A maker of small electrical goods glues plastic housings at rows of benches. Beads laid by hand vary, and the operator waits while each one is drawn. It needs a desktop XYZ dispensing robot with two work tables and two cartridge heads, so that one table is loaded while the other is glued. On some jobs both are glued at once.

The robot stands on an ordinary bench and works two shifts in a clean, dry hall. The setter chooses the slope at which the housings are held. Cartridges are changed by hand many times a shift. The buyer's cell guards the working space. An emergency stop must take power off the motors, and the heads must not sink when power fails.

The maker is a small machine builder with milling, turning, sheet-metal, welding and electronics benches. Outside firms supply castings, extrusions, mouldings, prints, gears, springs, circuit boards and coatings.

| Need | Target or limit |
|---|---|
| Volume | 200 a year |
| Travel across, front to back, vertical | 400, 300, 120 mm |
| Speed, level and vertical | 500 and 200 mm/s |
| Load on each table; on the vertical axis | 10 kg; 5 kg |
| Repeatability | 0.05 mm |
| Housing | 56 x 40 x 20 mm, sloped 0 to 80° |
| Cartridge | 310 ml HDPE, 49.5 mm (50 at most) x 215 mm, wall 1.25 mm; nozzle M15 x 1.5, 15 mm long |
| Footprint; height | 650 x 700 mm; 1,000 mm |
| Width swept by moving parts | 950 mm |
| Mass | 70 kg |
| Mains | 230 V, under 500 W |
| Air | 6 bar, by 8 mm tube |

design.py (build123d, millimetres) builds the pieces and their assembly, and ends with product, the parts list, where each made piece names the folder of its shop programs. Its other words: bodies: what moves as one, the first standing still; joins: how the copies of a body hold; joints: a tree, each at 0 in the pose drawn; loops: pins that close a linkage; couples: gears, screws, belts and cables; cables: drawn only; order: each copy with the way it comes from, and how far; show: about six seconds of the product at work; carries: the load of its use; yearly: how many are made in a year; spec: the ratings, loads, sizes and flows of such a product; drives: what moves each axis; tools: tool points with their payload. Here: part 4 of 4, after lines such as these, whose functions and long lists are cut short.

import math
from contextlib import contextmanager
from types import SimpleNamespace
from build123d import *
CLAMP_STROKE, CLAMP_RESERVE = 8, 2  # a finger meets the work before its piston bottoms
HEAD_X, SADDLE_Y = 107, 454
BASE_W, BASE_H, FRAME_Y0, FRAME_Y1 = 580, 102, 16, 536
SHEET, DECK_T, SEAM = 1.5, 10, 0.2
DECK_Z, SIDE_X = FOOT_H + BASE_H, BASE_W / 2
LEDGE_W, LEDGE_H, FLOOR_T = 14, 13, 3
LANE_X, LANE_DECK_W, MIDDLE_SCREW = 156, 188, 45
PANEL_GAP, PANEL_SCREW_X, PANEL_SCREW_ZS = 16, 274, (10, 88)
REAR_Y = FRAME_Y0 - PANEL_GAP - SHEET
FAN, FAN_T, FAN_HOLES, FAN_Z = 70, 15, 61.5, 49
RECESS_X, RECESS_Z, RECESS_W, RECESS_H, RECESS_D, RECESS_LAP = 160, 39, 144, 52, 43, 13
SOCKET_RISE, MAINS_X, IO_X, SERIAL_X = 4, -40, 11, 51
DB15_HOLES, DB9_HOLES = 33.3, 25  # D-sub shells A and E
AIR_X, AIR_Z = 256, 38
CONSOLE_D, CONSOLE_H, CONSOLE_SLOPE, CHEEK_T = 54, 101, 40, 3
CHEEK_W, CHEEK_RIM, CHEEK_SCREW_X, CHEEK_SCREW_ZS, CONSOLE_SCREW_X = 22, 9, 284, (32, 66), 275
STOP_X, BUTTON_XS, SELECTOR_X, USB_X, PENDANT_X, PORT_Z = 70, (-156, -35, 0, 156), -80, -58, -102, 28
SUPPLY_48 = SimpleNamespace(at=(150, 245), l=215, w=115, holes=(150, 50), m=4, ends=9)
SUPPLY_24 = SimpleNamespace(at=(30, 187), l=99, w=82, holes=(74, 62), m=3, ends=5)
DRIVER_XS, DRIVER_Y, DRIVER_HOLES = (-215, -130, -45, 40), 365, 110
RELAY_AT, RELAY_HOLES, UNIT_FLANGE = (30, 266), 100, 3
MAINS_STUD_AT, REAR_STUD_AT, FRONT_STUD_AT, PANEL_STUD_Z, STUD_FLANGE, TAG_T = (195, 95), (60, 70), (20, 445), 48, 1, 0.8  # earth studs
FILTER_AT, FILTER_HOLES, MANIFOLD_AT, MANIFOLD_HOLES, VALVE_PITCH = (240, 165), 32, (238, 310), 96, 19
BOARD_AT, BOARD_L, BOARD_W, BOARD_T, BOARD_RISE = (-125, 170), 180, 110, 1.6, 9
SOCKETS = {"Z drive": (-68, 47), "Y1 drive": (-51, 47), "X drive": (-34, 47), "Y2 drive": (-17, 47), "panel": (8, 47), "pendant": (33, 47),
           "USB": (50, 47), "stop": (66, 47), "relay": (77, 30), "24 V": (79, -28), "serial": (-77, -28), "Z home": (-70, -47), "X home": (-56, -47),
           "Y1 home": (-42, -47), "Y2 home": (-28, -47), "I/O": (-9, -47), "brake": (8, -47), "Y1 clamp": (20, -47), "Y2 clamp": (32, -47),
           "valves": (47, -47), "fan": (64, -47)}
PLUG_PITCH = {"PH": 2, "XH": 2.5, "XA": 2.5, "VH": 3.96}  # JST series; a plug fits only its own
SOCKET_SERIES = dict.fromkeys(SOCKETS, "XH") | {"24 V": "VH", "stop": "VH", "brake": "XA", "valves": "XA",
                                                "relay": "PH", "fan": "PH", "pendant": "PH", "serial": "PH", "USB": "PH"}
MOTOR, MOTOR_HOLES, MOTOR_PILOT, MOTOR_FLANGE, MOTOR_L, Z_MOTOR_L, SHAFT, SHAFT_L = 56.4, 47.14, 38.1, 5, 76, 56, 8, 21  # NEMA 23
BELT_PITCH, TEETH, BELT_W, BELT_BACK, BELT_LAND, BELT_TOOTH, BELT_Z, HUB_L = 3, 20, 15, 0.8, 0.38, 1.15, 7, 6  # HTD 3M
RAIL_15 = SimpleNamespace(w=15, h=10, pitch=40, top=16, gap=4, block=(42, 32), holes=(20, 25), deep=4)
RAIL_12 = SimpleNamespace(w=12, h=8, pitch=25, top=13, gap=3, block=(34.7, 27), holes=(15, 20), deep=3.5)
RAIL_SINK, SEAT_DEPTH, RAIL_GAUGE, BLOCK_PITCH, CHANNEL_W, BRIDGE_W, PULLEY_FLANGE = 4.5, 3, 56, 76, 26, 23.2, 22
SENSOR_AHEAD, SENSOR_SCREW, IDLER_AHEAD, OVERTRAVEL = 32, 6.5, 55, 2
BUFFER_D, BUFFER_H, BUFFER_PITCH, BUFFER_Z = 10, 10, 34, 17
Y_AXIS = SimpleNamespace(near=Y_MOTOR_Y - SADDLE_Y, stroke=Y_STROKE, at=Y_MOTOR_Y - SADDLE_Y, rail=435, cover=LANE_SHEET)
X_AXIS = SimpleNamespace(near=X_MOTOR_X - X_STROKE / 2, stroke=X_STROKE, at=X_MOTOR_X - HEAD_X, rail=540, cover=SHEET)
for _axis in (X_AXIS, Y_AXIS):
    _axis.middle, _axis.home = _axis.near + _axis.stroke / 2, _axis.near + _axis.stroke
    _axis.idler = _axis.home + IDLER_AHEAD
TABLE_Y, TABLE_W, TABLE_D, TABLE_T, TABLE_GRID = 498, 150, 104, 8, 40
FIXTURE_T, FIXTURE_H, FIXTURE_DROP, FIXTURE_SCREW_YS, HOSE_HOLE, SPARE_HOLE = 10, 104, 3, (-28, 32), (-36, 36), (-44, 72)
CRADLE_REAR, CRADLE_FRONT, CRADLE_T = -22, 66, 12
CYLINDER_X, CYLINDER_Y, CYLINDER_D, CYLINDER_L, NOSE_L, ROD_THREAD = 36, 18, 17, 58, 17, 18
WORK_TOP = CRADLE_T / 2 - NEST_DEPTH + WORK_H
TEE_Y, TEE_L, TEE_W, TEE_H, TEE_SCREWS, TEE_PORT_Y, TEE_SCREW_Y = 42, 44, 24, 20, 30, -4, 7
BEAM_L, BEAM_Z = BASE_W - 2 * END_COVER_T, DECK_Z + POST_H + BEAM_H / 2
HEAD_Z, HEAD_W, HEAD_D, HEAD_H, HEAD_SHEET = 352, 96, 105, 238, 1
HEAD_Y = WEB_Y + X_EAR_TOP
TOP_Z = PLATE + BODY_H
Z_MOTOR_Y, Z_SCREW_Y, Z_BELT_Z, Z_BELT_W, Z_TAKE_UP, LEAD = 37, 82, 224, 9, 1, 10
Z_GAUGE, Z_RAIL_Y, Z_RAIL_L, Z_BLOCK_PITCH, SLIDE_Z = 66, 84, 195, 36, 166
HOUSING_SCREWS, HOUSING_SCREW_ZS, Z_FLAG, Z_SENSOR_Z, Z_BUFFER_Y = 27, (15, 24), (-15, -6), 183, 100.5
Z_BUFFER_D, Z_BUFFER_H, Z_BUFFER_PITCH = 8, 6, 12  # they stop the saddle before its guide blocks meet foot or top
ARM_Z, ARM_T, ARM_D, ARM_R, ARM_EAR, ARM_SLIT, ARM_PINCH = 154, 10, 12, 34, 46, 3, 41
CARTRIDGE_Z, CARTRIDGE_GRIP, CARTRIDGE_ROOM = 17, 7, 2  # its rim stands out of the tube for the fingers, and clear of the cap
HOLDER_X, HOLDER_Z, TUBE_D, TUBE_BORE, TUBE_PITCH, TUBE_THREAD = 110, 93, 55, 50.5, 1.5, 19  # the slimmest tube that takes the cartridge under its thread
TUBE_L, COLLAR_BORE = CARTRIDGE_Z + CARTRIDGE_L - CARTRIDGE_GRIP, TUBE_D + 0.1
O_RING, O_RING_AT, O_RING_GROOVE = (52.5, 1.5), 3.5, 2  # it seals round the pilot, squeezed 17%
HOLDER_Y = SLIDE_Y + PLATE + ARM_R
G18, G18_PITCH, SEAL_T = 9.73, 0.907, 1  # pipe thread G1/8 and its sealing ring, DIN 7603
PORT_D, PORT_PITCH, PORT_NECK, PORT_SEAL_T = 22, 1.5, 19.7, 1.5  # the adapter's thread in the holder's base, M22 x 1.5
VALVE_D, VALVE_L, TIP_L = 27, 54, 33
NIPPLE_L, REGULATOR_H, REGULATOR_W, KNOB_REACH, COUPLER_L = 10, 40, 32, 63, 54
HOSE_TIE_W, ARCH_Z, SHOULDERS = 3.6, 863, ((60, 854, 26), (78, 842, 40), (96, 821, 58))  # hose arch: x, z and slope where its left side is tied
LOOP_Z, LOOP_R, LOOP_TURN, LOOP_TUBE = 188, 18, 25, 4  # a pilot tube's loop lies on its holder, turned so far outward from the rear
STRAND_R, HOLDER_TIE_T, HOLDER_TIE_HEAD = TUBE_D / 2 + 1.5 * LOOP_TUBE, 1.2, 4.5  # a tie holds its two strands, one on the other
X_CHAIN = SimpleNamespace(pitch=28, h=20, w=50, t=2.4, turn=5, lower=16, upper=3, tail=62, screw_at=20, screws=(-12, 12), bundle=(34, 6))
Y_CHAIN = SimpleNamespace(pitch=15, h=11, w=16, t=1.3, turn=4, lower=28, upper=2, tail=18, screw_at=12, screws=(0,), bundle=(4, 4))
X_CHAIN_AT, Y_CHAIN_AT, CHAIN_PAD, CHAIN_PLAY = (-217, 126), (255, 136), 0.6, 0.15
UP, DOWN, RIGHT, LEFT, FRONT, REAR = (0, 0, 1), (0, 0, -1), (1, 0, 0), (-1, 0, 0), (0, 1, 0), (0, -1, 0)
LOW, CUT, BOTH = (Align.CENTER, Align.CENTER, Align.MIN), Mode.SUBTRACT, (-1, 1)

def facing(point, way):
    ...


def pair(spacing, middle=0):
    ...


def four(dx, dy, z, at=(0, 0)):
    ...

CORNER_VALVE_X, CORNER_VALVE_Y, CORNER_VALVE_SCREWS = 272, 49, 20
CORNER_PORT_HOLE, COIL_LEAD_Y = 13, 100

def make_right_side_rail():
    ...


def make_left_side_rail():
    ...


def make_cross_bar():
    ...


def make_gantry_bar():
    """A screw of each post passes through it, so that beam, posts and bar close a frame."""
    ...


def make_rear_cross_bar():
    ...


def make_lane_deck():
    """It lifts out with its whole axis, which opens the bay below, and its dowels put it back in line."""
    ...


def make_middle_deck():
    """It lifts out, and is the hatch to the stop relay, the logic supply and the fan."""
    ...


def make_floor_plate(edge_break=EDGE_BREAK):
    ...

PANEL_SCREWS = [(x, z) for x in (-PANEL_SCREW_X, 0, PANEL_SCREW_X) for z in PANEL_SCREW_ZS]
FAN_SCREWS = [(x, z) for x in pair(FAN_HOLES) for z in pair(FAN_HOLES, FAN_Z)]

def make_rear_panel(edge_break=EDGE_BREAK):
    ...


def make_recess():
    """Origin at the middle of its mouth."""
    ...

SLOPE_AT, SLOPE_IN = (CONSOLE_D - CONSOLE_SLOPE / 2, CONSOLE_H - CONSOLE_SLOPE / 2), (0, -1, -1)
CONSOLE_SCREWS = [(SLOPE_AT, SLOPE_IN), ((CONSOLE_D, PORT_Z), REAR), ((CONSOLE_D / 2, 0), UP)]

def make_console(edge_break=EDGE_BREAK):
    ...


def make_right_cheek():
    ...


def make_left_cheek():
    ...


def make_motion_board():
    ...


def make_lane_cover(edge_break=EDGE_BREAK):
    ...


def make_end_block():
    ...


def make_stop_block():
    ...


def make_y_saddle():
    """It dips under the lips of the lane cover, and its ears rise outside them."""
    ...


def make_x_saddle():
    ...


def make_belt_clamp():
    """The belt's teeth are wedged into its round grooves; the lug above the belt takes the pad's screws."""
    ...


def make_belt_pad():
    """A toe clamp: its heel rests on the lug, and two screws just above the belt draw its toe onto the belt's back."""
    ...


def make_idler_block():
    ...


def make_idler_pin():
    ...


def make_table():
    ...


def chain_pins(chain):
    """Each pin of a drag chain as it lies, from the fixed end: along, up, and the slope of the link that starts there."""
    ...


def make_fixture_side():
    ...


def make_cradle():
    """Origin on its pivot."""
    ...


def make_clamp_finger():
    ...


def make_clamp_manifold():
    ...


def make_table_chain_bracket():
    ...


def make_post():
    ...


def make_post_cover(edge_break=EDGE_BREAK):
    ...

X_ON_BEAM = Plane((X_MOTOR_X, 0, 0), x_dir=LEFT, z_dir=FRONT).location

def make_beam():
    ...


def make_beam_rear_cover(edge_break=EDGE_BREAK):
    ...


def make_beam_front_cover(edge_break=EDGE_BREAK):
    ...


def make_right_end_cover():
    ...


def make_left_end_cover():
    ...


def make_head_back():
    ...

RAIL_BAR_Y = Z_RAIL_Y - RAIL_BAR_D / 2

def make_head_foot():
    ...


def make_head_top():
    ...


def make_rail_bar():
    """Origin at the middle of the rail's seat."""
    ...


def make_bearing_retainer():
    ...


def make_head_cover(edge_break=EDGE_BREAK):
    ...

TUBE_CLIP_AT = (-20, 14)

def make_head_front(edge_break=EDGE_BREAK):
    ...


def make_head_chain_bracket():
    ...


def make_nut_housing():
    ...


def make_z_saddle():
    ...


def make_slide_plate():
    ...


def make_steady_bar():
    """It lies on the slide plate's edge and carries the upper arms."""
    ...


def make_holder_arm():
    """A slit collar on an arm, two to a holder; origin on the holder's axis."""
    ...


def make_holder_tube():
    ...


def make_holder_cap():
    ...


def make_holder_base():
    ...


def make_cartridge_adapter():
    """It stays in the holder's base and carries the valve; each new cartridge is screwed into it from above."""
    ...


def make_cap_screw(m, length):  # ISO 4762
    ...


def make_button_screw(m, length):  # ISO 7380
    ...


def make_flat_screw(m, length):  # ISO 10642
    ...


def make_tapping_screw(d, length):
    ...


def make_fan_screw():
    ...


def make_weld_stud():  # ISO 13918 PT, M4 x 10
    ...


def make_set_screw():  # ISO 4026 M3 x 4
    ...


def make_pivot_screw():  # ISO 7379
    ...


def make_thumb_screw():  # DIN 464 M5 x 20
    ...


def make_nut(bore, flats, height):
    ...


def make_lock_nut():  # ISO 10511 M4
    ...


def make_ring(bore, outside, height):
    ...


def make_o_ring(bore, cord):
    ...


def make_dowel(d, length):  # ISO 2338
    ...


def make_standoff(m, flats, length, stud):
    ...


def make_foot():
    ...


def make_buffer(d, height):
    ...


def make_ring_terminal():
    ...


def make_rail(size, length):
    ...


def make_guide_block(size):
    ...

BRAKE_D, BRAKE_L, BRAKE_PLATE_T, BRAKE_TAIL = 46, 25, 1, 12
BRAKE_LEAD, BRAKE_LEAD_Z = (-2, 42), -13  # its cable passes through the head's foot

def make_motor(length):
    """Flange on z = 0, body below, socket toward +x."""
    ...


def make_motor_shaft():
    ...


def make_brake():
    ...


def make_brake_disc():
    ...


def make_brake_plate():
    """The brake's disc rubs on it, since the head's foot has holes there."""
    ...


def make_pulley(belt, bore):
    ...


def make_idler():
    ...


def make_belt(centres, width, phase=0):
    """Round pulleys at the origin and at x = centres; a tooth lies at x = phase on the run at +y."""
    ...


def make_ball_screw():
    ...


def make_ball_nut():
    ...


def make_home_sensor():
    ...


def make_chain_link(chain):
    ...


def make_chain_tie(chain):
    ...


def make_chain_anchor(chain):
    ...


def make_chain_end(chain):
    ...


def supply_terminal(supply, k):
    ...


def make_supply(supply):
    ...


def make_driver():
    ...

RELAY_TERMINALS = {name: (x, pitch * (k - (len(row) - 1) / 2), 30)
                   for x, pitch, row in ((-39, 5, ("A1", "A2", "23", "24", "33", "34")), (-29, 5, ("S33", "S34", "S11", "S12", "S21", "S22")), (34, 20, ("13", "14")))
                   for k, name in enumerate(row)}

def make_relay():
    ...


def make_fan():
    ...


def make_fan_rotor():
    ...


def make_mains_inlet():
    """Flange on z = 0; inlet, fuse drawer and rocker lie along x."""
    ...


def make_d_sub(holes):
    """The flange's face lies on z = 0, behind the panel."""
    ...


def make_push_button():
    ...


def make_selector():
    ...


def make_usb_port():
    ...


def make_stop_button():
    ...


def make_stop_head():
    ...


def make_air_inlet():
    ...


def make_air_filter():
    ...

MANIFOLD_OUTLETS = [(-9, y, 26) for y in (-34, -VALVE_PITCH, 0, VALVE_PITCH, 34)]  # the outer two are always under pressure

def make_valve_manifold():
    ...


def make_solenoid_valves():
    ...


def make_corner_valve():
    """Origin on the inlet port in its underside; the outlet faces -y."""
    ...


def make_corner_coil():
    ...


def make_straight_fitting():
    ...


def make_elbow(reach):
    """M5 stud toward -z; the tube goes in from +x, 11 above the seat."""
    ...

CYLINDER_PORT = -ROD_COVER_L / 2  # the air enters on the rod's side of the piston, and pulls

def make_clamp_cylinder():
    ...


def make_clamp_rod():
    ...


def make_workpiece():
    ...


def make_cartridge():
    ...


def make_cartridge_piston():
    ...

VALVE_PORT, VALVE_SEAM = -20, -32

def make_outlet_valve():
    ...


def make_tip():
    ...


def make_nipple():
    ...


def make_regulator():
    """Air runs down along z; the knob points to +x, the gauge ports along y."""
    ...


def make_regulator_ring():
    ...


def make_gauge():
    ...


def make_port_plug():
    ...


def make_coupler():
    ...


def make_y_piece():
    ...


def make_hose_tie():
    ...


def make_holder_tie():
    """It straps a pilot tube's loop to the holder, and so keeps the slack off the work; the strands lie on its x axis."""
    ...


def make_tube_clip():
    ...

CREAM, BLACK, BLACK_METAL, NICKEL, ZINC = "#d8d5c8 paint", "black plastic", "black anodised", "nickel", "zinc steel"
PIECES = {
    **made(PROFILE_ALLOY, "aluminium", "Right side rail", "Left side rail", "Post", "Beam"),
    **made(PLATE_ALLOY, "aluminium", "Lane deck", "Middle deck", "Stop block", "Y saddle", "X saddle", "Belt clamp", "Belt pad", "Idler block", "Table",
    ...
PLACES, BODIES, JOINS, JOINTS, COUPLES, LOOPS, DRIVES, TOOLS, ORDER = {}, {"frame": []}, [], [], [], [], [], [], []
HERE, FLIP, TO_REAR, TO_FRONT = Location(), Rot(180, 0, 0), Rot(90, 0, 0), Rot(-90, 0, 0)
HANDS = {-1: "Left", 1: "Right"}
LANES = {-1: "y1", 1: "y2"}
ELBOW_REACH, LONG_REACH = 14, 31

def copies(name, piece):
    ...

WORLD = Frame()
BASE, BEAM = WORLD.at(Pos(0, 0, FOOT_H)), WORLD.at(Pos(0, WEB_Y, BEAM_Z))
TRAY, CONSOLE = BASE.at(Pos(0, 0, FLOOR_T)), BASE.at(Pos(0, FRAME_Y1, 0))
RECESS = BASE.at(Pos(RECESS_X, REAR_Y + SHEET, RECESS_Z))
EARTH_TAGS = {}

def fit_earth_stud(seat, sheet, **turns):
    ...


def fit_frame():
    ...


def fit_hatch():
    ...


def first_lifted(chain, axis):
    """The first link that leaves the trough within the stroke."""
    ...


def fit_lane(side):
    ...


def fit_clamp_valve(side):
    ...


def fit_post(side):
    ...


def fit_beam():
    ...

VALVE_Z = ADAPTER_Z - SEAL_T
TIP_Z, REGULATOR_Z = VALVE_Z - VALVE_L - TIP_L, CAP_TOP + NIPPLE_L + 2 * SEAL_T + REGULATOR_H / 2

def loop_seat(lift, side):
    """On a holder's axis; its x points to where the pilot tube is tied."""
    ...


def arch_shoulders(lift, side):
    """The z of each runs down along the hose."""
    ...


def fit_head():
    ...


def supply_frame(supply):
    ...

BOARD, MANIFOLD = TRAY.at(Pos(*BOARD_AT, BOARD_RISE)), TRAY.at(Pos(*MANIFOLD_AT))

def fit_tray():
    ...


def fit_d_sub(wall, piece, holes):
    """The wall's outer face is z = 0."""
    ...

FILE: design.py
RECESS_WALL = RECESS.at(Pos(0, RECESS_D, SOCKET_RISE) * TO_REAR)
REAR_WALL = BASE.at(Pos(0, REAR_Y, 0) * TO_REAR)

SLOPE, FRONT_WALL = CONSOLE.at(Pos(0, *SLOPE_AT) * Rot(-45, 0, 0)), CONSOLE.at(Pos(0, CONSOLE_D, PORT_Z) * TO_FRONT)


def fit_rear_panel():
    REAR_WALL.fit_all("Panel spacer", [Pos(x, z, -SHEET - PANEL_GAP) for x, z in PANEL_SCREWS], UP)
    BASE.put([BASE.copy("Nut M4", facing((0, FRAME_Y0 + FLOOR_T, PANEL_SCREW_ZS[0]), FRONT))], path=[[0, 30, 0], [0, 0, 120]])
    with BASE.aside("rear panel", REAR, 90):
        panel = BASE.fit("Rear panel", Pos(0, REAR_Y, 0))
        JOINS.append([panel, RECESS.fit("Recess", HERE, FRONT), "weld"])  # spot welds through the two laps
        fit_earth_stud(REAR_WALL.at(Pos(REAR_STUD_AT[0], PANEL_STUD_Z, -SHEET) * FLIP), panel, panel=90)
        JOINS.append([RECESS_WALL.fit("Mains inlet", Pos(MAINS_X, 0), UP, 80), "Recess-1", "snap"])
        fit_d_sub(RECESS_WALL.at(Pos(IO_X, 0)), "Signal socket", DB15_HOLES)
        fit_d_sub(RECESS_WALL.at(Pos(SERIAL_X, 0)), "Serial socket", DB9_HOLES)
        fan = REAR_WALL.at(Pos(0, FAN_Z, -SHEET) * FLIP)
        fan.put([fan.copy("Fan"), fan.copy("Fan rotor")], UP)
        REAR_WALL.screws("Fan screw", [(x, z, 0) for x, z in FAN_SCREWS], UP)
        REAR_WALL.fit("Air inlet", Pos(AIR_X, AIR_Z), UP)
        REAR_WALL.screws("Air inlet nut", [(AIR_X, AIR_Z, -SHEET)], DOWN)
    REAR_WALL.screws("Button screw M4x8", [(x, z, 0) for x, z in PANEL_SCREWS], UP)


def fit_console():
    for side in BOTH:
        CONSOLE.fit(f"{HANDS[side]} cheek", Pos(side * SIDE_X, 0, 0), FRONT)
        CONSOLE.screws("Cap screw M4x16", [(side * CHEEK_SCREW_X, CHEEK_RIM, z) for z in CHEEK_SCREW_ZS], FRONT, 70)
    with CONSOLE.aside("console", FRONT, 70):
        fit_earth_stud(FRONT_WALL.at(Pos(FRONT_STUD_AT[0] + 32, 0, -SHEET) * FLIP), CONSOLE.fit("Console"), console=180)
        SLOPE.fit_all("Push button", [Pos(x, 0) for x in BUTTON_XS], UP)
        SLOPE.fit("Selector", Pos(SELECTOR_X, 0), UP)
        SLOPE.screws("Button nut", [(x, 0, -SHEET) for x in (*BUTTON_XS, SELECTOR_X)], DOWN, 60)
        SLOPE.put([SLOPE.copy(piece, Pos(STOP_X, 0)) for piece in ("Stop button", "Stop button head")], UP, 60)
        SLOPE.screws("Stop button nut", [(STOP_X, 0, -SHEET)], DOWN, 60)
        FRONT_WALL.fit("USB port", Pos(USB_X, 0), UP)
        FRONT_WALL.screws("Button nut", [(USB_X, 0, -SHEET)], DOWN, 60)
        fit_d_sub(FRONT_WALL.at(Pos(PENDANT_X, 0)), "Serial socket", DB9_HOLES)
    for at, way in CONSOLE_SCREWS:
        CONSOLE.screws("Console screw", [(x, *at) for x in pair(2 * CONSOLE_SCREW_X)], -Vector(way))


fit_frame()
for _side in BOTH:
    fit_post(_side)
    fit_clamp_valve(_side)
fit_tray()
fit_beam()
HEAD = fit_head()
LANE = {side: fit_lane(side) for side in BOTH}  # the bay is wired from above before the lanes close it
fit_rear_panel()
fit_console()
fit_hatch()


# ---------------------------------------------------------------- cables and air lines

CABLES, BEND = [], 3.3
GREY, WHITE, BLUE_TUBE = "grey plastic", "white plastic", "#3f86d6 plastic"
CORES = {"live": "brown plastic", "neutral": "blue plastic", "earth": "green plastic", "plus": "red plastic", "minus": BLACK}
POWER_Z, SIGNAL_Z, PANEL_Z, AIR_LINE_Z, MOTOR_Z = 80, 84, 88, 93, 99  # layers of the harness in the base
DUCT_X, DUCT_Y, DROP_X, DROP_Y = 274, 151, 134, 120
BIGHT_X, BIGHT_Y, BIGHT_Z = 66, 92, 135  # each pilot tube hangs beside the head in a bight that pays out the Z stroke
FEED_Y, TUBE_LOOP_Z = -9, -56  # under a fixture the feed tube passes behind the cylinders' tubes, which hang in a loop
DRIVER_X = dict(zip(("Z", "Y1", "X", "Y2"), DRIVER_XS))


def mark(frame, point, way):
    return [frame.body, frame.point(point), frame.way(Vector(way).normalized())]


def run(frame, radius, *corners):
    """Points and directions along straight lines whose corners are rounded."""
    corners = [Vector(p) for p in corners]
    ways = [(b - a).normalized() for a, b in zip(corners, corners[1:])]
    marks = [(corners[0], ways[0])]
    for corner, before, after in zip(corners[1:], ways, ways[1:]):
        setback = radius * math.tan(math.radians(before.get_angle(after)) / 2)
        if (corner - before * setback - marks[-1][0]).dot(before) > 1:
            marks.append((corner - before * setback, before))
        marks.append((corner + after * setback, after))
    marks.append((corners[-1], ways[-1]))
    return [mark(frame, point, way) for point, way in marks]


def cable(d, finish, *stretches):
    CABLES.append({"d": d, "finish": finish, "through": [point for stretch in stretches for point in stretch]})


def wire(d, finish, *corners):
    cable(d, finish, run(WORLD, BEND * d, *corners))


def twin(d, apart, *corners):
    """A red and a black lead side by side."""
    for side, core in zip(BOTH, ("plus", "minus")):
        wire(d, CORES[core], *[Vector(p) + Vector(apart) * side / 2 for p in corners])


def over(start, z, *plan):
    """Up from a terminal to a layer of the harness, and along it."""
    return [start, *[(p[0], p[1], z) for p in (start, *plan)]]


def hop(d, finish, start, end, z, *plan):
    wire(d, finish, *over(start, z, *plan, end), end)


def plug(name, dx=0, dy=0):
    """A point so many pitches from the middle of a socket."""
    (x, y), pitch = SOCKETS[name], PLUG_PITCH[SOCKET_SERIES[name]]
    return BOARD.point((x + dx * pitch, y + dy * pitch, BOARD_T))


def terminal(supply, k):
    return supply_frame(supply).point(supply_terminal(supply, k))


def driver_plug(axis, y):
    return TRAY.point((DRIVER_X[axis] + 31, DRIVER_Y + y, 22))


def relay_terminal(name):
    return TRAY.at(Pos(*RELAY_AT)).point(RELAY_TERMINALS[name])


def through_chain(links, chain, across=0):
    lifted = [link for link, after in zip(links, links[1:]) if after.body != "frame"]
    return [mark(link, (chain.pitch / 2, across, 0), RIGHT) for link in (*lifted, links[-1])]


def wire_power():
    tabs = {"live": (18, 5), "neutral": (10, -5), "earth": (-11.5, 0)}
    tags = {name: (tag.point((18, 0, 2.2)), tag.point((32, 0, 2.2))) for name, tag in EARTH_TAGS.items()}
    for k, (core, (x, y)) in enumerate(tabs.items()):
        tab, clear = (RECESS_WALL.point((MAINS_X + x, y, z)) for z in (-32, -42 - 4 * (2 - k)))
        end = terminal(SUPPLY_24 if core == "live" else SUPPLY_48, k)
        if core == "earth":
            wire(2.5, CORES[core], tab, clear, (130, clear[1], 50), *tags["mains"][::-1])
        else:
            wire(2.5, CORES[core], tab, clear, (*end[:2], tab[2]), end)
        if core == "live":
            hop(2.5, CORES[core], end, relay_terminal("13"), SIGNAL_Z - 4)
            hop(2.5, CORES[core], relay_terminal("14"), terminal(SUPPLY_48, k), SIGNAL_Z)
        else:
            hop(2.5, CORES[core], end, terminal(SUPPLY_24, k), 73 + 3 * k, (55, 140 - 4 * k))
    end, frame, panel, console = terminal(SUPPLY_24, 2), *[tags[name][0] for name in ("frame", "panel", "console")]
    wire(2.5, CORES["earth"], *tags["to_supplies"], (end[0] + 14, 122, 68), (*end[:2], 68), end)
    wire(2.5, CORES["earth"], *tags["to_frame"], (*tags["to_frame"][1][:2], frame[2]), (*REAR_STUD_AT, frame[2]), frame)
    wire(2.5, CORES["earth"], tags["to_panel"][0], (*panel[:2], tags["to_panel"][0][2]), panel)
    wire(2.5, CORES["earth"], *tags["to_console"], (FRONT_STUD_AT[0], FRAME_Y1, console[2]), *tags["console"][::-1])
    for k, core in enumerate(("minus", "plus")):
        hop(2, CORES[core], terminal(SUPPLY_24, 3 + k), plug("24 V", dy=k - 0.5), SIGNAL_Z + 2.5 * k, (-10, 156))
    for k, axis in enumerate(DRIVER_X):
        plus, minus = driver_plug(axis, 7.5), driver_plug(axis, 12.5)
        hop(2, CORES["plus"], terminal(SUPPLY_48, 6 + k // 2), plus, POWER_Z, (128 + 3 * k, 372 - 2.5 * (3 - k)))
        hop(2, CORES["minus"], terminal(SUPPLY_48, 3 + k // 2), minus, POWER_Z - 4, (110 + 3 * k, 378 + 2.5 * (3 - k)))
    for k, name in enumerate(("A1", "A2")):
        hop(1.6, GREY, plug("relay", dy=k - 0.5), relay_terminal(name), POWER_Z + 1)
    for k, name in enumerate(("34", "33", "23", "24")):
        hop(1.6, GREY, plug("stop", k - 1.5), relay_terminal(name), POWER_Z + 3)


def wire_controls():
    for axis in DRIVER_X:
        hop(3, GREY, plug(f"{axis} drive"), driver_plug(axis, -30), SIGNAL_Z)
    for k, x in enumerate(sorted((*BUTTON_XS, SELECTOR_X))):
        start, back, behind = plug("panel", 2 * k - 4), SLOPE.point((x, 0, -30)), SLOPE.point((x, 0, -48))
        lane = max(min(x, 116), -116)
        twin(1.4, (2.5, 0, 0), *over(start, PANEL_Z + 4, (start[0] + 8, 480 - 8 * k), (lane, 505)), *([(lane, *behind[1:])] if lane != x else []), behind, back)
    for names, x, y, depth in ((("S11", "S12", "S21", "S22"), STOP_X, 0, 44), (("S33", "S34"), BUTTON_XS[2], 4, 30)):  # stop and reset buttons
        for k, name in enumerate(names):
            across = 2.5 * (k - (len(names) - 1) / 2)
            wire(1.4, GREY, *over(relay_terminal(name), PANEL_Z, (across - (5 if x == STOP_X else 14), 300), (x + across, 470), (x + across, 505)),
                 *[SLOPE.point((x + across, y, -z)) for z in (depth + 16, depth)])
    for name, x, depth in (("pendant", PENDANT_X, SHEET + 8), ("USB", USB_X, 30)):
        wire(4, GREY, *over(plug(name), PANEL_Z, (plug(name)[0], 420)), *[FRONT_WALL.point((x, 0, z)) for z in (-90, -depth)])
    for name, x, y, z in (("I/O", IO_X, 100, AIR_LINE_Z), ("serial", SERIAL_X, 108, MOTOR_Z)):
        back = RECESS_WALL.point((x, 0, -SHEET - 8))
        wire(4, GREY, *over(plug(name), z, (plug(name)[0] + 25, y), (back[0], y)), (back[0], 72, back[2]), back)
    fan = REAR_WALL.point((-FAN / 2, FAN_Z, -SHEET - FAN_T / 2))
    twin(1.4, (2.5, -1.5, 0), *over(plug("fan"), fan[2] - 8, (plug("fan")[0], 60)), (plug("fan")[0], *fan[1:]), fan)
    for k in (-1, 0, 1):
        hop(2, GREY, plug("valves", -k), MANIFOLD.point((8.5, k * VALVE_PITCH, 44)), AIR_LINE_Z - 1, (205, 240 + 4 * k))


def wire_lane(side):
    lane, axis, x = LANE[side], LANES[side].upper(), side * LANE_X
    motor = lane.bed.point((MOTOR / 2 + 10, 0, 7 - DECK_T - MOTOR_L))
    wire(5, BLACK, *over(driver_plug(axis, 33), MOTOR_Z, (x, 428)), (x, 428, motor[2]), motor)
    sensor, home = lane.bed.point((Y_AXIS.home + SENSOR_AHEAD, 0, -SEAT_DEPTH)), plug(f"{axis} home")
    wire(3, GREY, home, (*home[:2], 90 + 14 * side), (*sensor[:2], 112), sensor)
    valve = WORLD.at(Pos(side * CORNER_VALVE_X, CORNER_VALVE_Y, DECK_Z))
    coil, inlet, outlet = valve.point((0, 37, 17)), valve.point((0, 0, -16)), valve.point((4, -26, 4 + LONG_REACH))
    wire(3, BLACK, *over(plug(f"{axis} clamp"), PANEL_Z, (side * 45 - 95, 112), (coil[0], COIL_LEAD_Y)), (coil[0], COIL_LEAD_Y, coil[2]), coil)
    air = MANIFOLD.point(MANIFOLD_OUTLETS[0 if side > 0 else -1])
    hop(4, BLUE_TUBE, air, inlet, AIR_LINE_Z - 8 * side, *([(-205, air[1]), (-205, 80)] if side < 0 else [(255, 100)]))
    trough, hole = lane.links[0].point(), lane.table.at(Pos(0, *HOSE_HOLE))
    chain_x, wall, tee_z = side * (Y_CHAIN_AT[0] - LANE_X), side * TABLE_W / 2, -CRADLE_T / 2 - TEE_H - 11
    drop = lane.links[-1].point()[2] - hole.point()[2]
    cable(4, BLACK, run(WORLD, 17, outlet, (*outlet[:2], 192), (trough[0], 80, 192), (trough[0], 122, trough[2]), trough), through_chain(lane.links, Y_CHAIN),
          run(hole, 12.5, (chain_x, 44, drop), (chain_x, 36, drop), (chain_x, 0, 0), (wall, 0, 0)),
          run(lane.cradle, BEND * 4, (side * 42, FEED_Y, tee_z), (0, FEED_Y, tee_z), (0, TEE_Y + TEE_PORT_Y - ELBOW_REACH + 1, tee_z)))
    for s in BOTH:
        x, y, z = s * (TEE_L / 2 + 11), TEE_Y + TEE_PORT_Y, CYLINDER_PORT - CRADLE_T / 2
        port_y = CYLINDER_Y - CYLINDER_D / 2 - 11
        cable(4, BLACK, run(lane.cradle, 12.5, (x, y, 1 - (CRADLE_T + TEE_H) / 2 - ELBOW_REACH), (x, y, TUBE_LOOP_Z), (s * 8, 28, TUBE_LOOP_Z),
                            (s * 8, port_y, TUBE_LOOP_Z), (s * 8, port_y, z), (s * (CYLINDER_X - ELBOW_REACH + 1), port_y, z)))


def up_to_head(d, across, *corners):
    """From the base up the left post, through the beam, and along the X chain."""
    duct, trough = DUCT_Y + across, HEAD.links[0].point((0, 1.2 * across, 0))
    z = corners[-1][2]
    return run(WORLD, BEND * d, *corners, (corners[-1][0], duct, z), (-DUCT_X, duct, z), (-DUCT_X, duct, BEAM_Z - 38), (-DUCT_X, trough[1], BEAM_Z + 15),
               (-DUCT_X, *trough[1:]), trough) + through_chain(HEAD.links, X_CHAIN, 1.2 * across)


def slack_loop(lift, side):
    """A spare turn of tube, which is tied to the holder and rides with the slide."""
    turns, lead = [math.pi / 2 * k for k in range(-1, 5)], LOOP_TUBE / (2 * math.pi)
    return [mark(loop_seat(lift, side), (STRAND_R - lead * a, side * LOOP_R * (math.cos(a) - 1), -LOOP_R * math.sin(a)),
                 (-lead / LOOP_R, -side * math.sin(a), -math.cos(a))) for a in turns]


def wire_bridge():
    bed, head, lift = BEAM.at(X_ON_BEAM), HEAD.body, HEAD.lift
    motor, low = bed.point((MOTOR / 2 + 10, 0, 7 - DECK_T - MOTOR_L)), BEAM_Z - 33
    wire(5, BLACK, *over(driver_plug("X", 33), MOTOR_Z - 9, (10, 372), (185, 372), (185, DUCT_Y), (DUCT_X + 2, DUCT_Y)), (DUCT_X + 2, DUCT_Y, low), (185, DUCT_Y, low),
         (185, *motor[1:]), motor)
    sensor, duct = bed.point((X_AXIS.home + SENSOR_AHEAD, 0, -SEAT_DEPTH)), DUCT_Y + 15.3
    wire(3, GREY, *over(plug("X home"), 112, (-215, duct), (-DUCT_X, duct)), (-DUCT_X, duct, low), (-250, duct, low), (sensor[0], DUCT_Y, low),
         (sensor[0], DUCT_Y, sensor[2]), sensor)
    _, chain_y, chain_z = Vector(HEAD.links[-1].point()) - Vector(head.point())

    def into_head(d, across, x, *corners):
        y = chain_y + 1.2 * across
        return run(head, BEND * d, (8, y, chain_z), (2 * x - 27, y, chain_z), (2 * x - 14, -36, 196), (x, -8, 168), (x, 4.3, 150), *corners)

    cable(5, BLACK, up_to_head(5, 3.5, *over(driver_plug("Z", 33), MOTOR_Z, (-240, 360))),
          into_head(5, 3.5, 2.5, (2.5, 4.3, 100), (2.5, 38, 100), (35.5, 38, 100), (35.5, 38, TOP_Z - Z_MOTOR_L + 2)))
    cable(3, BLACK, up_to_head(3, 8, *over(plug("brake"), 104, (-130, 140))),
          into_head(3, 8, -2, (-2, 4.3, 106), (*BRAKE_LEAD, 106), (*BRAKE_LEAD, BRAKE_LEAD_Z), (BRAKE_LEAD[0], Z_SCREW_Y - BRAKE_D / 2, BRAKE_LEAD_Z)))
    cable(3, BLACK, up_to_head(3, 11.5, *over(plug("Z home"), 108, (-212, 140))),
          into_head(3, 11.5, -5.5, (-5.5, 4.3, 95), (-5.5, 28, 95), (-21, 58.5, 95), (-21, 58.5, Z_SENSOR_Z), (-20.3, RAIL_BAR_Y - 6.5, Z_SENSOR_Z)))

    def to_clip(d, across, outlet, dx, dz):
        air, y = MANIFOLD.point(MANIFOLD_OUTLETS[outlet]), chain_y + 1.2 * across
        x, z = TUBE_CLIP_AT[0] - 17 + dx, HEAD_H + 9.2 + dz
        return (up_to_head(d, across, *over(air, AIR_LINE_Z + 3, (-236 - across, air[1])))
                + run(head, BEND * d, (8, y, chain_z), (across - 19, y, chain_z), (x, -24, z), (x, TUBE_CLIP_AT[1] + 8, z)))

    def arch(side, y):
        """From the Y piece to the shoulder of the arch."""
        return [mark(lift, (side * 19, HOLDER_Y + y, ARCH_Z - HEAD_Z), (side, 0, 0)), *[mark(shoulder, (0, 0.55 * y, 0), UP) for shoulder in arch_shoulders(lift, side)]]

    rising = [[body, point, [-w for w in way]] for body, point, way in arch(-1, -5.5)[::-1]]
    cable(6, BLACK, to_clip(6, -11.5, 1, -3, 1), [mark(lift, (-89, 140, 408), (-3, 1.5, 9))], rising)
    for side, y in ((-1, 5.5), (1, 0)):
        cable(6, BLACK, arch(side, y), [mark(lift, (side * HOLDER_X, HOLDER_Y, HOLDER_Z + REGULATOR_Z + REGULATOR_H / 2 + COUPLER_L), DOWN)])
    for side, across, outlet, dx, dz in ((-1, -6, 2, 1.5, -3), (1, -1.5, 3, 3.5, 1.5)):
        port, z = side * (HOLDER_X + VALVE_D / 2 + 9.5), HOLDER_Z + VALVE_Z + VALVE_PORT - ELBOW_REACH + 1
        bight = run(head, BEND * 4, (side * (BIGHT_X - 18), BIGHT_Y - 14, HEAD_H + 7), (side * BIGHT_X, BIGHT_Y, HEAD_H + 7), (side * BIGHT_X, BIGHT_Y, BIGHT_Z),
                    (side * (BIGHT_X + 15), BIGHT_Y + 2, BIGHT_Z))
        cable(4, WHITE, to_clip(4, across, outlet, dx, dz), bight,
              slack_loop(lift, side), run(lift, BEND * 4, (side * DROP_X, DROP_Y, ARM_Z - ARM_T / 2), (side * DROP_X, DROP_Y, 120), (port, 128, z + 50), (port + side * 30, HOLDER_Y, z),
                  (port + side * 30, HOLDER_Y, z - 24), (port, HOLDER_Y, z - 24), (port, HOLDER_Y, z)))  # its last bend is kept above the clamps


def pipe_air():
    inlet, into = REAR_WALL.point((AIR_X, AIR_Z, -21)), MANIFOLD.point((-9, -49, 12))
    ends = [TRAY.point((FILTER_AT[0], y, 18)) for y in pair(74, FILTER_AT[1])]
    for start, end in ((inlet, ends[0]), (ends[1], into)):
        cable(8, BLUE_TUBE, [["frame", p, list(FRONT)] for p in (start, end)])


wire_power()
wire_controls()
for _side in BOTH:
    wire_lane(_side)
wire_bridge()
pipe_air()


# ---------------------------------------------------------------- a working cycle

BEAD, STAND_OFF, KEY_STEP = (26, 28), 1.5, 7.5


def chain_pose(name, chain, axis, shift):
    """The hinge angles of a drag chain whose end has moved so far toward its bend."""
    pins, step = chain_pins(chain), math.pi / chain.turn
    first = first_lifted(chain, axis)
    lifts = max(chain.lower - 1 - math.floor(-shift / (2 * chain.pitch)), first)
    lands = lifts + chain.turn
    chord, run = chain.pitch / math.sin(step / 2), (len(pins) - 1 - lands) * chain.pitch
    along, up = pins[-1][0] + shift - lifts * chain.pitch, pins[-1][1]
    reach = math.hypot(along, up)
    slope = math.atan2(up, along) - math.acos((chord ** 2 + reach ** 2 - run ** 2) / (2 * chord * reach))
    back = math.atan2(up - chord * math.sin(slope), along - chord * math.cos(slope)) % (2 * math.pi)
    rise = slope - (math.pi - step) / 2
    bends = {**{k: step for k in range(lifts, lands)}, lifts: rise, lands: back - rise - math.pi + step}
    return {f"{name} link {k}": round(math.degrees(min(max(bends.get(k, 0), 0), step)) - pins[k][2] + pins[k - 1][2], 3) for k in range(first, len(pins) - 1)}


def working_cycle():
    """The clamps open and shut; then each table in turn runs under its tip, gets a closed bead, and returns.

    With the holders closer than the lanes, the controller lets only one table in at a time: the other waits at the front to be loaded.
    """
    show, now = [], {"x": 0, "y1": 0, "y2": 0, "z": 0}

    def go(seconds, **goal):
        start = dict(now)
        steps = max([1] + [math.ceil(abs(to - start[name]) / KEY_STEP) for name, to in goal.items() if name != "z"])
        for k in range(1, steps + 1):
            now.update({name: round(start[name] + (to - start[name]) * k / steps, 3) for name, to in goal.items()})
            move = {**now, **chain_pose("x", X_CHAIN, X_AXIS, now["x"])}
            for name in LANES.values():
                move.update(chain_pose(name, Y_CHAIN, Y_AXIS, now[name]))
            show.append({"move": move, "seconds": round(seconds / steps, 3), "steady": True})

    for stroke in (CLAMP_STROKE, 0):
        show.append({"move": {joint["name"]: stroke for joint in JOINTS if joint["name"].endswith("clamp")}, "seconds": 0.25})
    for side in BOTH[::-1]:
        corners = [LANE[side].cradle.point(p) for p in four(*BEAD, WORK_TOP, (0, CYLINDER_Y))]
        path = [{"x": x - HEAD_X - side * HOLDER_X, LANES[side]: HEAD_Y + HOLDER_Y - y, "z": z + STAND_OFF - HEAD_Z - HOLDER_Z - TIP_Z}
                for x, y, z in (corners[k] for k in (0, 1, 3, 2, 0))]
        go(0.8, **{**path[0], "z": 0, LANES[-side]: 0})
        go(0.4, **path[0])
        for corner in path[1:]:
            go(0.25, **corner)
        go(0.4, z=0)
    go(0.8, x=0, y1=0)
    return show


if __name__ == "__main__":
    assembly = Compound(children=[
        *copies("Right side rail", make_right_side_rail()),  # Right side rail
        *copies("Left side rail", make_left_side_rail()),  # Left side rail
        *copies("Post", make_post()),  # Post
        *copies("Beam", make_beam()),  # Beam
        *copies("Lane deck", make_lane_deck()),  # Lane deck
        *copies("Middle deck", make_middle_deck()),  # Middle deck
        *copies("Stop block", make_stop_block()),  # Stop block
        *copies("Y saddle", make_y_saddle()),  # Y saddle
        *copies("X saddle", make_x_saddle()),  # X saddle
        *copies("Belt clamp", make_belt_clamp()),  # Belt clamp
        *copies("Belt pad", make_belt_pad()),  # Belt pad
        *copies("Idler block", make_idler_block()),  # Idler block
        *copies("Table", make_table()),  # Table
        *copies("Fixture side", make_fixture_side()),  # Fixture side
        *copies("Cradle", make_cradle()),  # Cradle
        *copies("Head back", make_head_back()),  # Head back
        *copies("Head foot", make_head_foot()),  # Head foot
        *copies("Head top", make_head_top()),  # Head top
        *copies("Rail bar", make_rail_bar()),  # Rail bar
        *copies("Nut housing", make_nut_housing()),  # Nut housing
        *copies("Z saddle", make_z_saddle()),  # Z saddle
        *copies("Slide plate", make_slide_plate()),  # Slide plate
        *copies("Steady bar", make_steady_bar()),  # Steady bar
        *copies("Holder arm", make_holder_arm()),  # Holder arm
        *copies("End block", make_end_block()),  # End block
        *copies("Clamp manifold", make_clamp_manifold()),  # Clamp manifold
        *copies("Holder tube", make_holder_tube()),  # Holder tube
        *copies("Holder cap", make_holder_cap()),  # Holder cap
        *copies("Holder base", make_holder_base()),  # Holder base
        *copies("Lane cover", make_lane_cover()),  # Lane cover
        *copies("Beam rear cover", make_beam_rear_cover()),  # Beam rear cover
        *copies("Beam front cover", make_beam_front_cover()),  # Beam front cover
        *copies("Right end cover", make_right_end_cover()),  # Right end cover
        *copies("Left end cover", make_left_end_cover()),  # Left end cover
        *copies("Post cover", make_post_cover()),  # Post cover
        *copies("Rear panel", make_rear_panel()),  # Rear panel
        *copies("Recess", make_recess()),  # Recess
        *copies("Console", make_console()),  # Console
        *copies("Head cover", make_head_cover()),  # Head cover
        *copies("Head front", make_head_front()),  # Head front
        *copies("Floor plate", make_floor_plate()),  # Floor plate
        *copies("Table chain bracket", make_table_chain_bracket()),  # Table chain bracket
        *copies("Bearing retainer", make_bearing_retainer()),  # Bearing retainer
        *copies("Head chain bracket", make_head_chain_bracket()),  # Head chain bracket
        *copies("Cross bar", make_cross_bar()),  # Cross bar
        *copies("Gantry bar", make_gantry_bar()),  # Gantry bar
        *copies("Rear cross bar", make_rear_cross_bar()),  # Rear cross bar
        *copies("Idler pin", make_idler_pin()),  # Idler pin
        *copies("Cartridge adapter", make_cartridge_adapter()),  # Cartridge adapter
        *copies("Right cheek", make_right_cheek()),  # Right cheek
        *copies("Left cheek", make_left_cheek()),  # Left cheek
        *copies("Clamp finger", make_clamp_finger()),  # Clamp finger
        *copies("Cap screw M3x6", make_cap_screw(3, 6)),  # Cap screw M3x6
        *copies("Cap screw M3x8", make_cap_screw(3, 8)),  # Cap screw M3x8
        *copies("Cap screw M3x12", make_cap_screw(3, 12)),  # Cap screw M3x12
        *copies("Cap screw M3x14", make_cap_screw(3, 14)),  # Cap screw M3x14
        *copies("Cap screw M3x16", make_cap_screw(3, 16)),  # Cap screw M3x16
        *copies("Cap screw M3x25", make_cap_screw(3, 25)),  # Cap screw M3x25
        *copies("Cap screw M3x30", make_cap_screw(3, 30)),  # Cap screw M3x30
        *copies("Cap screw M4x8", make_cap_screw(4, 8)),  # Cap screw M4x8
        *copies("Cap screw M4x10", make_cap_screw(4, 10)),  # Cap screw M4x10
        *copies("Cap screw M4x12", make_cap_screw(4, 12)),  # Cap screw M4x12
        *copies("Cap screw M4x16", make_cap_screw(4, 16)),  # Cap screw M4x16
        *copies("Cap screw M4x18", make_cap_screw(4, 18)),  # Cap screw M4x18
        *copies("Cap screw M4x20", make_cap_screw(4, 20)),  # Cap screw M4x20
        *copies("Cap screw M4x25", make_cap_screw(4, 25)),  # Cap screw M4x25
        *copies("Cap screw M4x70", make_cap_screw(4, 70)),  # Cap screw M4x70
        *copies("Cap screw M5x12", make_cap_screw(5, 12)),  # Cap screw M5x12
        *copies("Cap screw M5x20", make_cap_screw(5, 20)),  # Cap screw M5x20
        *copies("Cap screw M6x25", make_cap_screw(6, 25)),  # Cap screw M6x25
        *copies("Cap screw M6x45", make_cap_screw(6, 45)),  # Cap screw M6x45
        *copies("Cap screw M8x20", make_cap_screw(8, 20)),  # Cap screw M8x20
        *copies("Button screw M3x6", make_button_screw(3, 6)),  # Button screw M3x6
        *copies("Button screw M3x8", make_button_screw(3, 8)),  # Button screw M3x8
        *copies("Button screw M4x6", make_button_screw(4, 6)),  # Button screw M4x6
        *copies("Button screw M4x8", make_button_screw(4, 8)),  # Button screw M4x8
        *copies("Button screw M4x12", make_button_screw(4, 12)),  # Button screw M4x12
        *copies("Button screw M4x20", make_button_screw(4, 20)),  # Button screw M4x20
        *copies("Flat screw M3x10", make_flat_screw(3, 10)),  # Flat screw M3x10
        *copies("Flat screw M4x16", make_flat_screw(4, 16)),  # Flat screw M4x16
        *copies("Flat screw M5x20", make_flat_screw(5, 20)),  # Flat screw M5x20
        *copies("Fan screw", make_fan_screw()),  # Fan screw
        *copies("Console screw", make_tapping_screw(2.9, 9.5)),  # Console screw
        *copies("Set screw", make_set_screw()),  # Set screw
        *copies("Nut M4", make_nut(4, 7, 3.2)),  # Nut M4
        *copies("Lock nut M4", make_lock_nut()),  # Lock nut M4
        *copies("Nut M8", make_nut(8, 13, 6.8)),  # Nut M8
        *copies("Bearing nut", make_nut(8, 13, 4)),  # Bearing nut
        *copies("Washer M3", make_ring(3.2, 7, 0.5)),  # Washer M3
        *copies("Washer M4", make_ring(4.3, 9, 0.8)),  # Washer M4
        *copies("Lock washer", make_ring(4.1, 7.6, 0.9)),  # Lock washer
        *copies("Earth stud", make_weld_stud()),  # Earth stud
        *copies("Dowel", make_dowel(4, 12)),  # Dowel
        *copies("Frame dowel", make_dowel(4, 16)),  # Frame dowel
        *copies("Head dowel", make_dowel(3, 14)),  # Head dowel
        *copies("Home flag", make_dowel(3, 20)),  # Home flag
        *copies("Pivot screw", make_pivot_screw()),  # Pivot screw
        *copies("Thumb screw", make_thumb_screw()),  # Thumb screw
        *copies("Panel spacer", make_standoff(4, 7, PANEL_GAP, 6)),  # Panel spacer
        *copies("Board spacer", make_ring(3, 4.2, FLOOR_T + BOARD_RISE)),  # Board spacer
        *copies("Jack post", make_standoff(3, 5, 5, 6)),  # Jack post
        *copies("Foot", make_foot()),  # Foot
        *copies("Buffer", make_buffer(BUFFER_D, BUFFER_H)),  # Buffer
        *copies("Z buffer", make_buffer(Z_BUFFER_D, Z_BUFFER_H)),  # Z buffer
        *copies("Y rail", make_rail(RAIL_15, Y_AXIS.rail)),  # Y rail
        *copies("X rail", make_rail(RAIL_15, X_AXIS.rail)),  # X rail
        *copies("Guide block", make_guide_block(RAIL_15)),  # Guide block
        *copies("Z rail", make_rail(RAIL_12, Z_RAIL_L)),  # Z rail
        *copies("Z guide block", make_guide_block(RAIL_12)),  # Z guide block
        *copies("Motor", make_motor(MOTOR_L)),  # Motor
        *copies("Motor shaft", make_motor_shaft()),  # Motor shaft
        *copies("Z motor", make_motor(Z_MOTOR_L)),  # Z motor
        *copies("Z motor shaft", make_motor_shaft()),  # Z motor shaft
        *copies("Brake", make_brake()),  # Brake
        *copies("Brake disc", make_brake_disc()),  # Brake disc
        *copies("Brake plate", make_brake_plate()),  # Brake plate
        *copies("Pulley", make_pulley(BELT_W, SHAFT)),  # Pulley
        *copies("Z motor pulley", make_pulley(Z_BELT_W, SHAFT)),  # Z motor pulley
        *copies("Z screw pulley", make_pulley(Z_BELT_W, 6)),  # Z screw pulley
        *copies("Idler", make_idler()),  # Idler
        *copies("Y belt", make_belt(Y_AXIS.idler, BELT_W, Y_AXIS.at)),  # Y belt
        *copies("X belt", make_belt(X_AXIS.idler, BELT_W, X_AXIS.at)),  # X belt
        *copies("Z belt", make_belt(Z_SCREW_Y - Z_MOTOR_Y, Z_BELT_W)),  # Z belt
        *copies("Idler bearing inner", make_ring(5, 6.9, 5)),  # Idler bearing inner
        *copies("Idler bearing outer", make_ring(7.1, 11, 5)),  # Idler bearing outer
        *copies("Foot bearing inner", make_ring(6, 8.9, 5)),  # Foot bearing inner
        *copies("Foot bearing outer", make_ring(9.1, 15, 5)),  # Foot bearing outer
        *copies("Top bearing inner", make_ring(8, 15.1, 7)),  # Top bearing inner
        *copies("Top bearing outer", make_ring(15.3, 22, 7)),  # Top bearing outer

        *copies("Ball screw", make_ball_screw()),  # Ball screw
        *copies("Ball nut", make_ball_nut()),  # Ball nut
        *copies("X chain anchor", make_chain_anchor(X_CHAIN)),  # X chain anchor
        *copies("X chain link", make_chain_link(X_CHAIN)),  # X chain link
        *copies("X chain end", make_chain_end(X_CHAIN)),  # X chain end
        *copies("X chain tie", make_chain_tie(X_CHAIN)),  # X chain tie
        *copies("Y chain anchor", make_chain_anchor(Y_CHAIN)),  # Y chain anchor
        *copies("Y chain link", make_chain_link(Y_CHAIN)),  # Y chain link
        *copies("Y chain end", make_chain_end(Y_CHAIN)),  # Y chain end
        *copies("Y chain tie", make_chain_tie(Y_CHAIN)),  # Y chain tie
        *copies("Home sensor", make_home_sensor()),  # Home sensor
        *copies("Motor supply", make_supply(SUPPLY_48)),  # Motor supply
        *copies("Logic supply", make_supply(SUPPLY_24)),  # Logic supply
        *copies("Stepper driver", make_driver()),  # Stepper driver
        *copies("Stop relay", make_relay()),  # Stop relay
        *copies("Earth tag", make_ring_terminal()),  # Earth tag
        *copies("Fan", make_fan()),  # Fan
        *copies("Fan rotor", make_fan_rotor()),  # Fan rotor
        *copies("Mains inlet", make_mains_inlet()),  # Mains inlet
        *copies("Signal socket", make_d_sub(DB15_HOLES)),  # Signal socket
        *copies("Serial socket", make_d_sub(DB9_HOLES)),  # Serial socket
        *copies("Push button", make_push_button()),  # Push button
        *copies("Selector", make_selector()),  # Selector
        *copies("USB port", make_usb_port()),  # USB port
        *copies("Button nut", make_nut(19, 22, 3)),  # Button nut
        *copies("Stop button", make_stop_button()),  # Stop button
        *copies("Stop button head", make_stop_head()),  # Stop button head
        *copies("Stop button nut", make_nut(22, 27, 5)),  # Stop button nut
        *copies("Motion board", make_motion_board()),  # Motion board
        *copies("Air inlet", make_air_inlet()),  # Air inlet
        *copies("Air inlet nut", make_nut(14, 17, 4)),  # Air inlet nut
        *copies("Air filter", make_air_filter()),  # Air filter
        *copies("Valve manifold", make_valve_manifold()),  # Valve manifold
        *copies("Solenoid valves", make_solenoid_valves()),  # Solenoid valves
        *copies("Clamp valve", make_corner_valve()),  # Clamp valve
        *copies("Clamp valve coil", make_corner_coil()),  # Clamp valve coil
        *copies("Straight fitting", make_straight_fitting()),  # Straight fitting
        *copies("Elbow", make_elbow(ELBOW_REACH)),  # Elbow
        *copies("Long elbow", make_elbow(LONG_REACH)),  # Long elbow
        *copies("Clamp cylinder", make_clamp_cylinder()),  # Clamp cylinder
        *copies("Clamp rod", make_clamp_rod()),  # Clamp rod
        *copies("Nose nut", make_nut(10, 13, 4)),  # Nose nut
        *copies("Workpiece", make_workpiece()),  # Workpiece
        *copies("Cartridge", make_cartridge()),  # Cartridge
        *copies("Cartridge piston", make_cartridge_piston()),  # Cartridge piston
        *copies("Outlet valve", make_outlet_valve()),  # Outlet valve
        *copies("Dispensing tip", make_tip()),  # Dispensing tip
        *copies("Sealing ring", make_ring(10.2, 13.5, SEAL_T)),  # Sealing ring
        *copies("Adapter ring", make_ring(22.2, 27, PORT_SEAL_T)),  # Adapter ring
        *copies("Holder O-ring", make_o_ring(*O_RING)),  # Holder O-ring
        *copies("Nipple", make_nipple()),  # Nipple
        *copies("Regulator", make_regulator()),  # Regulator
        *copies("Red regulator ring", make_regulator_ring()),  # Red regulator ring
        *copies("Black regulator ring", make_regulator_ring()),  # Black regulator ring
        *copies("Gauge", make_gauge()),  # Gauge
        *copies("Port plug", make_port_plug()),  # Port plug
        *copies("Coupler", make_coupler()),  # Coupler
        *copies("Y piece", make_y_piece()),  # Y piece
        *copies("Hose tie", make_hose_tie()),  # Hose tie
        *copies("Holder tie", make_holder_tie()),  # Holder tie
        *copies("Tube clip", make_tube_clip()),  # Tube clip
    ])

product = {
    "name": "Benchtop XYZ dispensing robot with two tables and two heads",
    "yearly": 200,
    "pieces": PIECES,
    "bodies": BODIES,
    "joins": JOINS,
    "joints": JOINTS,
    "loops": LOOPS,
    "couples": COUPLES,
    "drives": DRIVES,
    "tools": TOOLS,
    # Mains, 230 V 2 A: inlet with two-pole switch and T4A fuse -> logic supply, and through the stop relay's path 13-14 -> motor supply.
    # Earth: inlet -> a stud of its own on the floor plate; leads from two more studs reach both supplies, the frame, the rear panel and the console.
    # 48 V 7.3 A, motor supply -> four drivers (4.2 A peak) -> X, Y1, Y2 (3 A) and Z (2.8 A) motors, 4 x 0.5 mm2 each.
    # 24 V 2.2 A, logic supply -> motion board (makes its own 5 V and 3.3 V) -> Z brake 0.21 A, stop relay 0.08 A, fan 0.08 A,
    #   two clamp valves 0.08 A, three dispensing solenoids 0.06 A, each from a transistor output with its own cable.
    # Inputs of the motion board: four home sensors, four buttons, selector, and the stop relay's path 33-34; step, direction and enable go to each driver.
    # The stop button's two contacts are the stop relay's two channels. It takes the mains off the motor supply, and by path 23-24 sets the brake and vents the cartridges;
    #   X and Y are ramped down in 0.1 s on the supply's stored charge. Only the reset button's second contact closes it again, and not if a contact has welded.
    # Air, 6 bar: inlet -> filter -> manifold -> regulators and cartridges, outlet valves, clamp valves and cylinders.
    "cables": CABLES,
    "order": ORDER,
    "show": working_cycle(),
    "carries": [{"on": [f"Table-{k}"], "newtons": 100} for k in (1, 2)] + [{"on": ["Holder tube-1", "Holder tube-2"], "newtons": 50}],
    "spec": {
        "grams": 55000,
        "volts": 230,
        "watts": 400,
        "loads": [{"in": "Holder tube-1", "bar": 6}],
        "flows": [{"of": medium, "bar": 6, "bore": bore, **{mouth: HEAD.lift.point((HOLDER_X, HOLDER_Y, HOLDER_Z + z)) for mouth, z in zip(("in", "out"), zs)}}
                  for medium, bore, zs in (("air", 4, (REGULATOR_Z + COUPLER_L, TUBE_L)), ("adhesive", 2, (CARTRIDGE_Z + 10, TIP_Z + TIP_L - 12)))],
    },
}
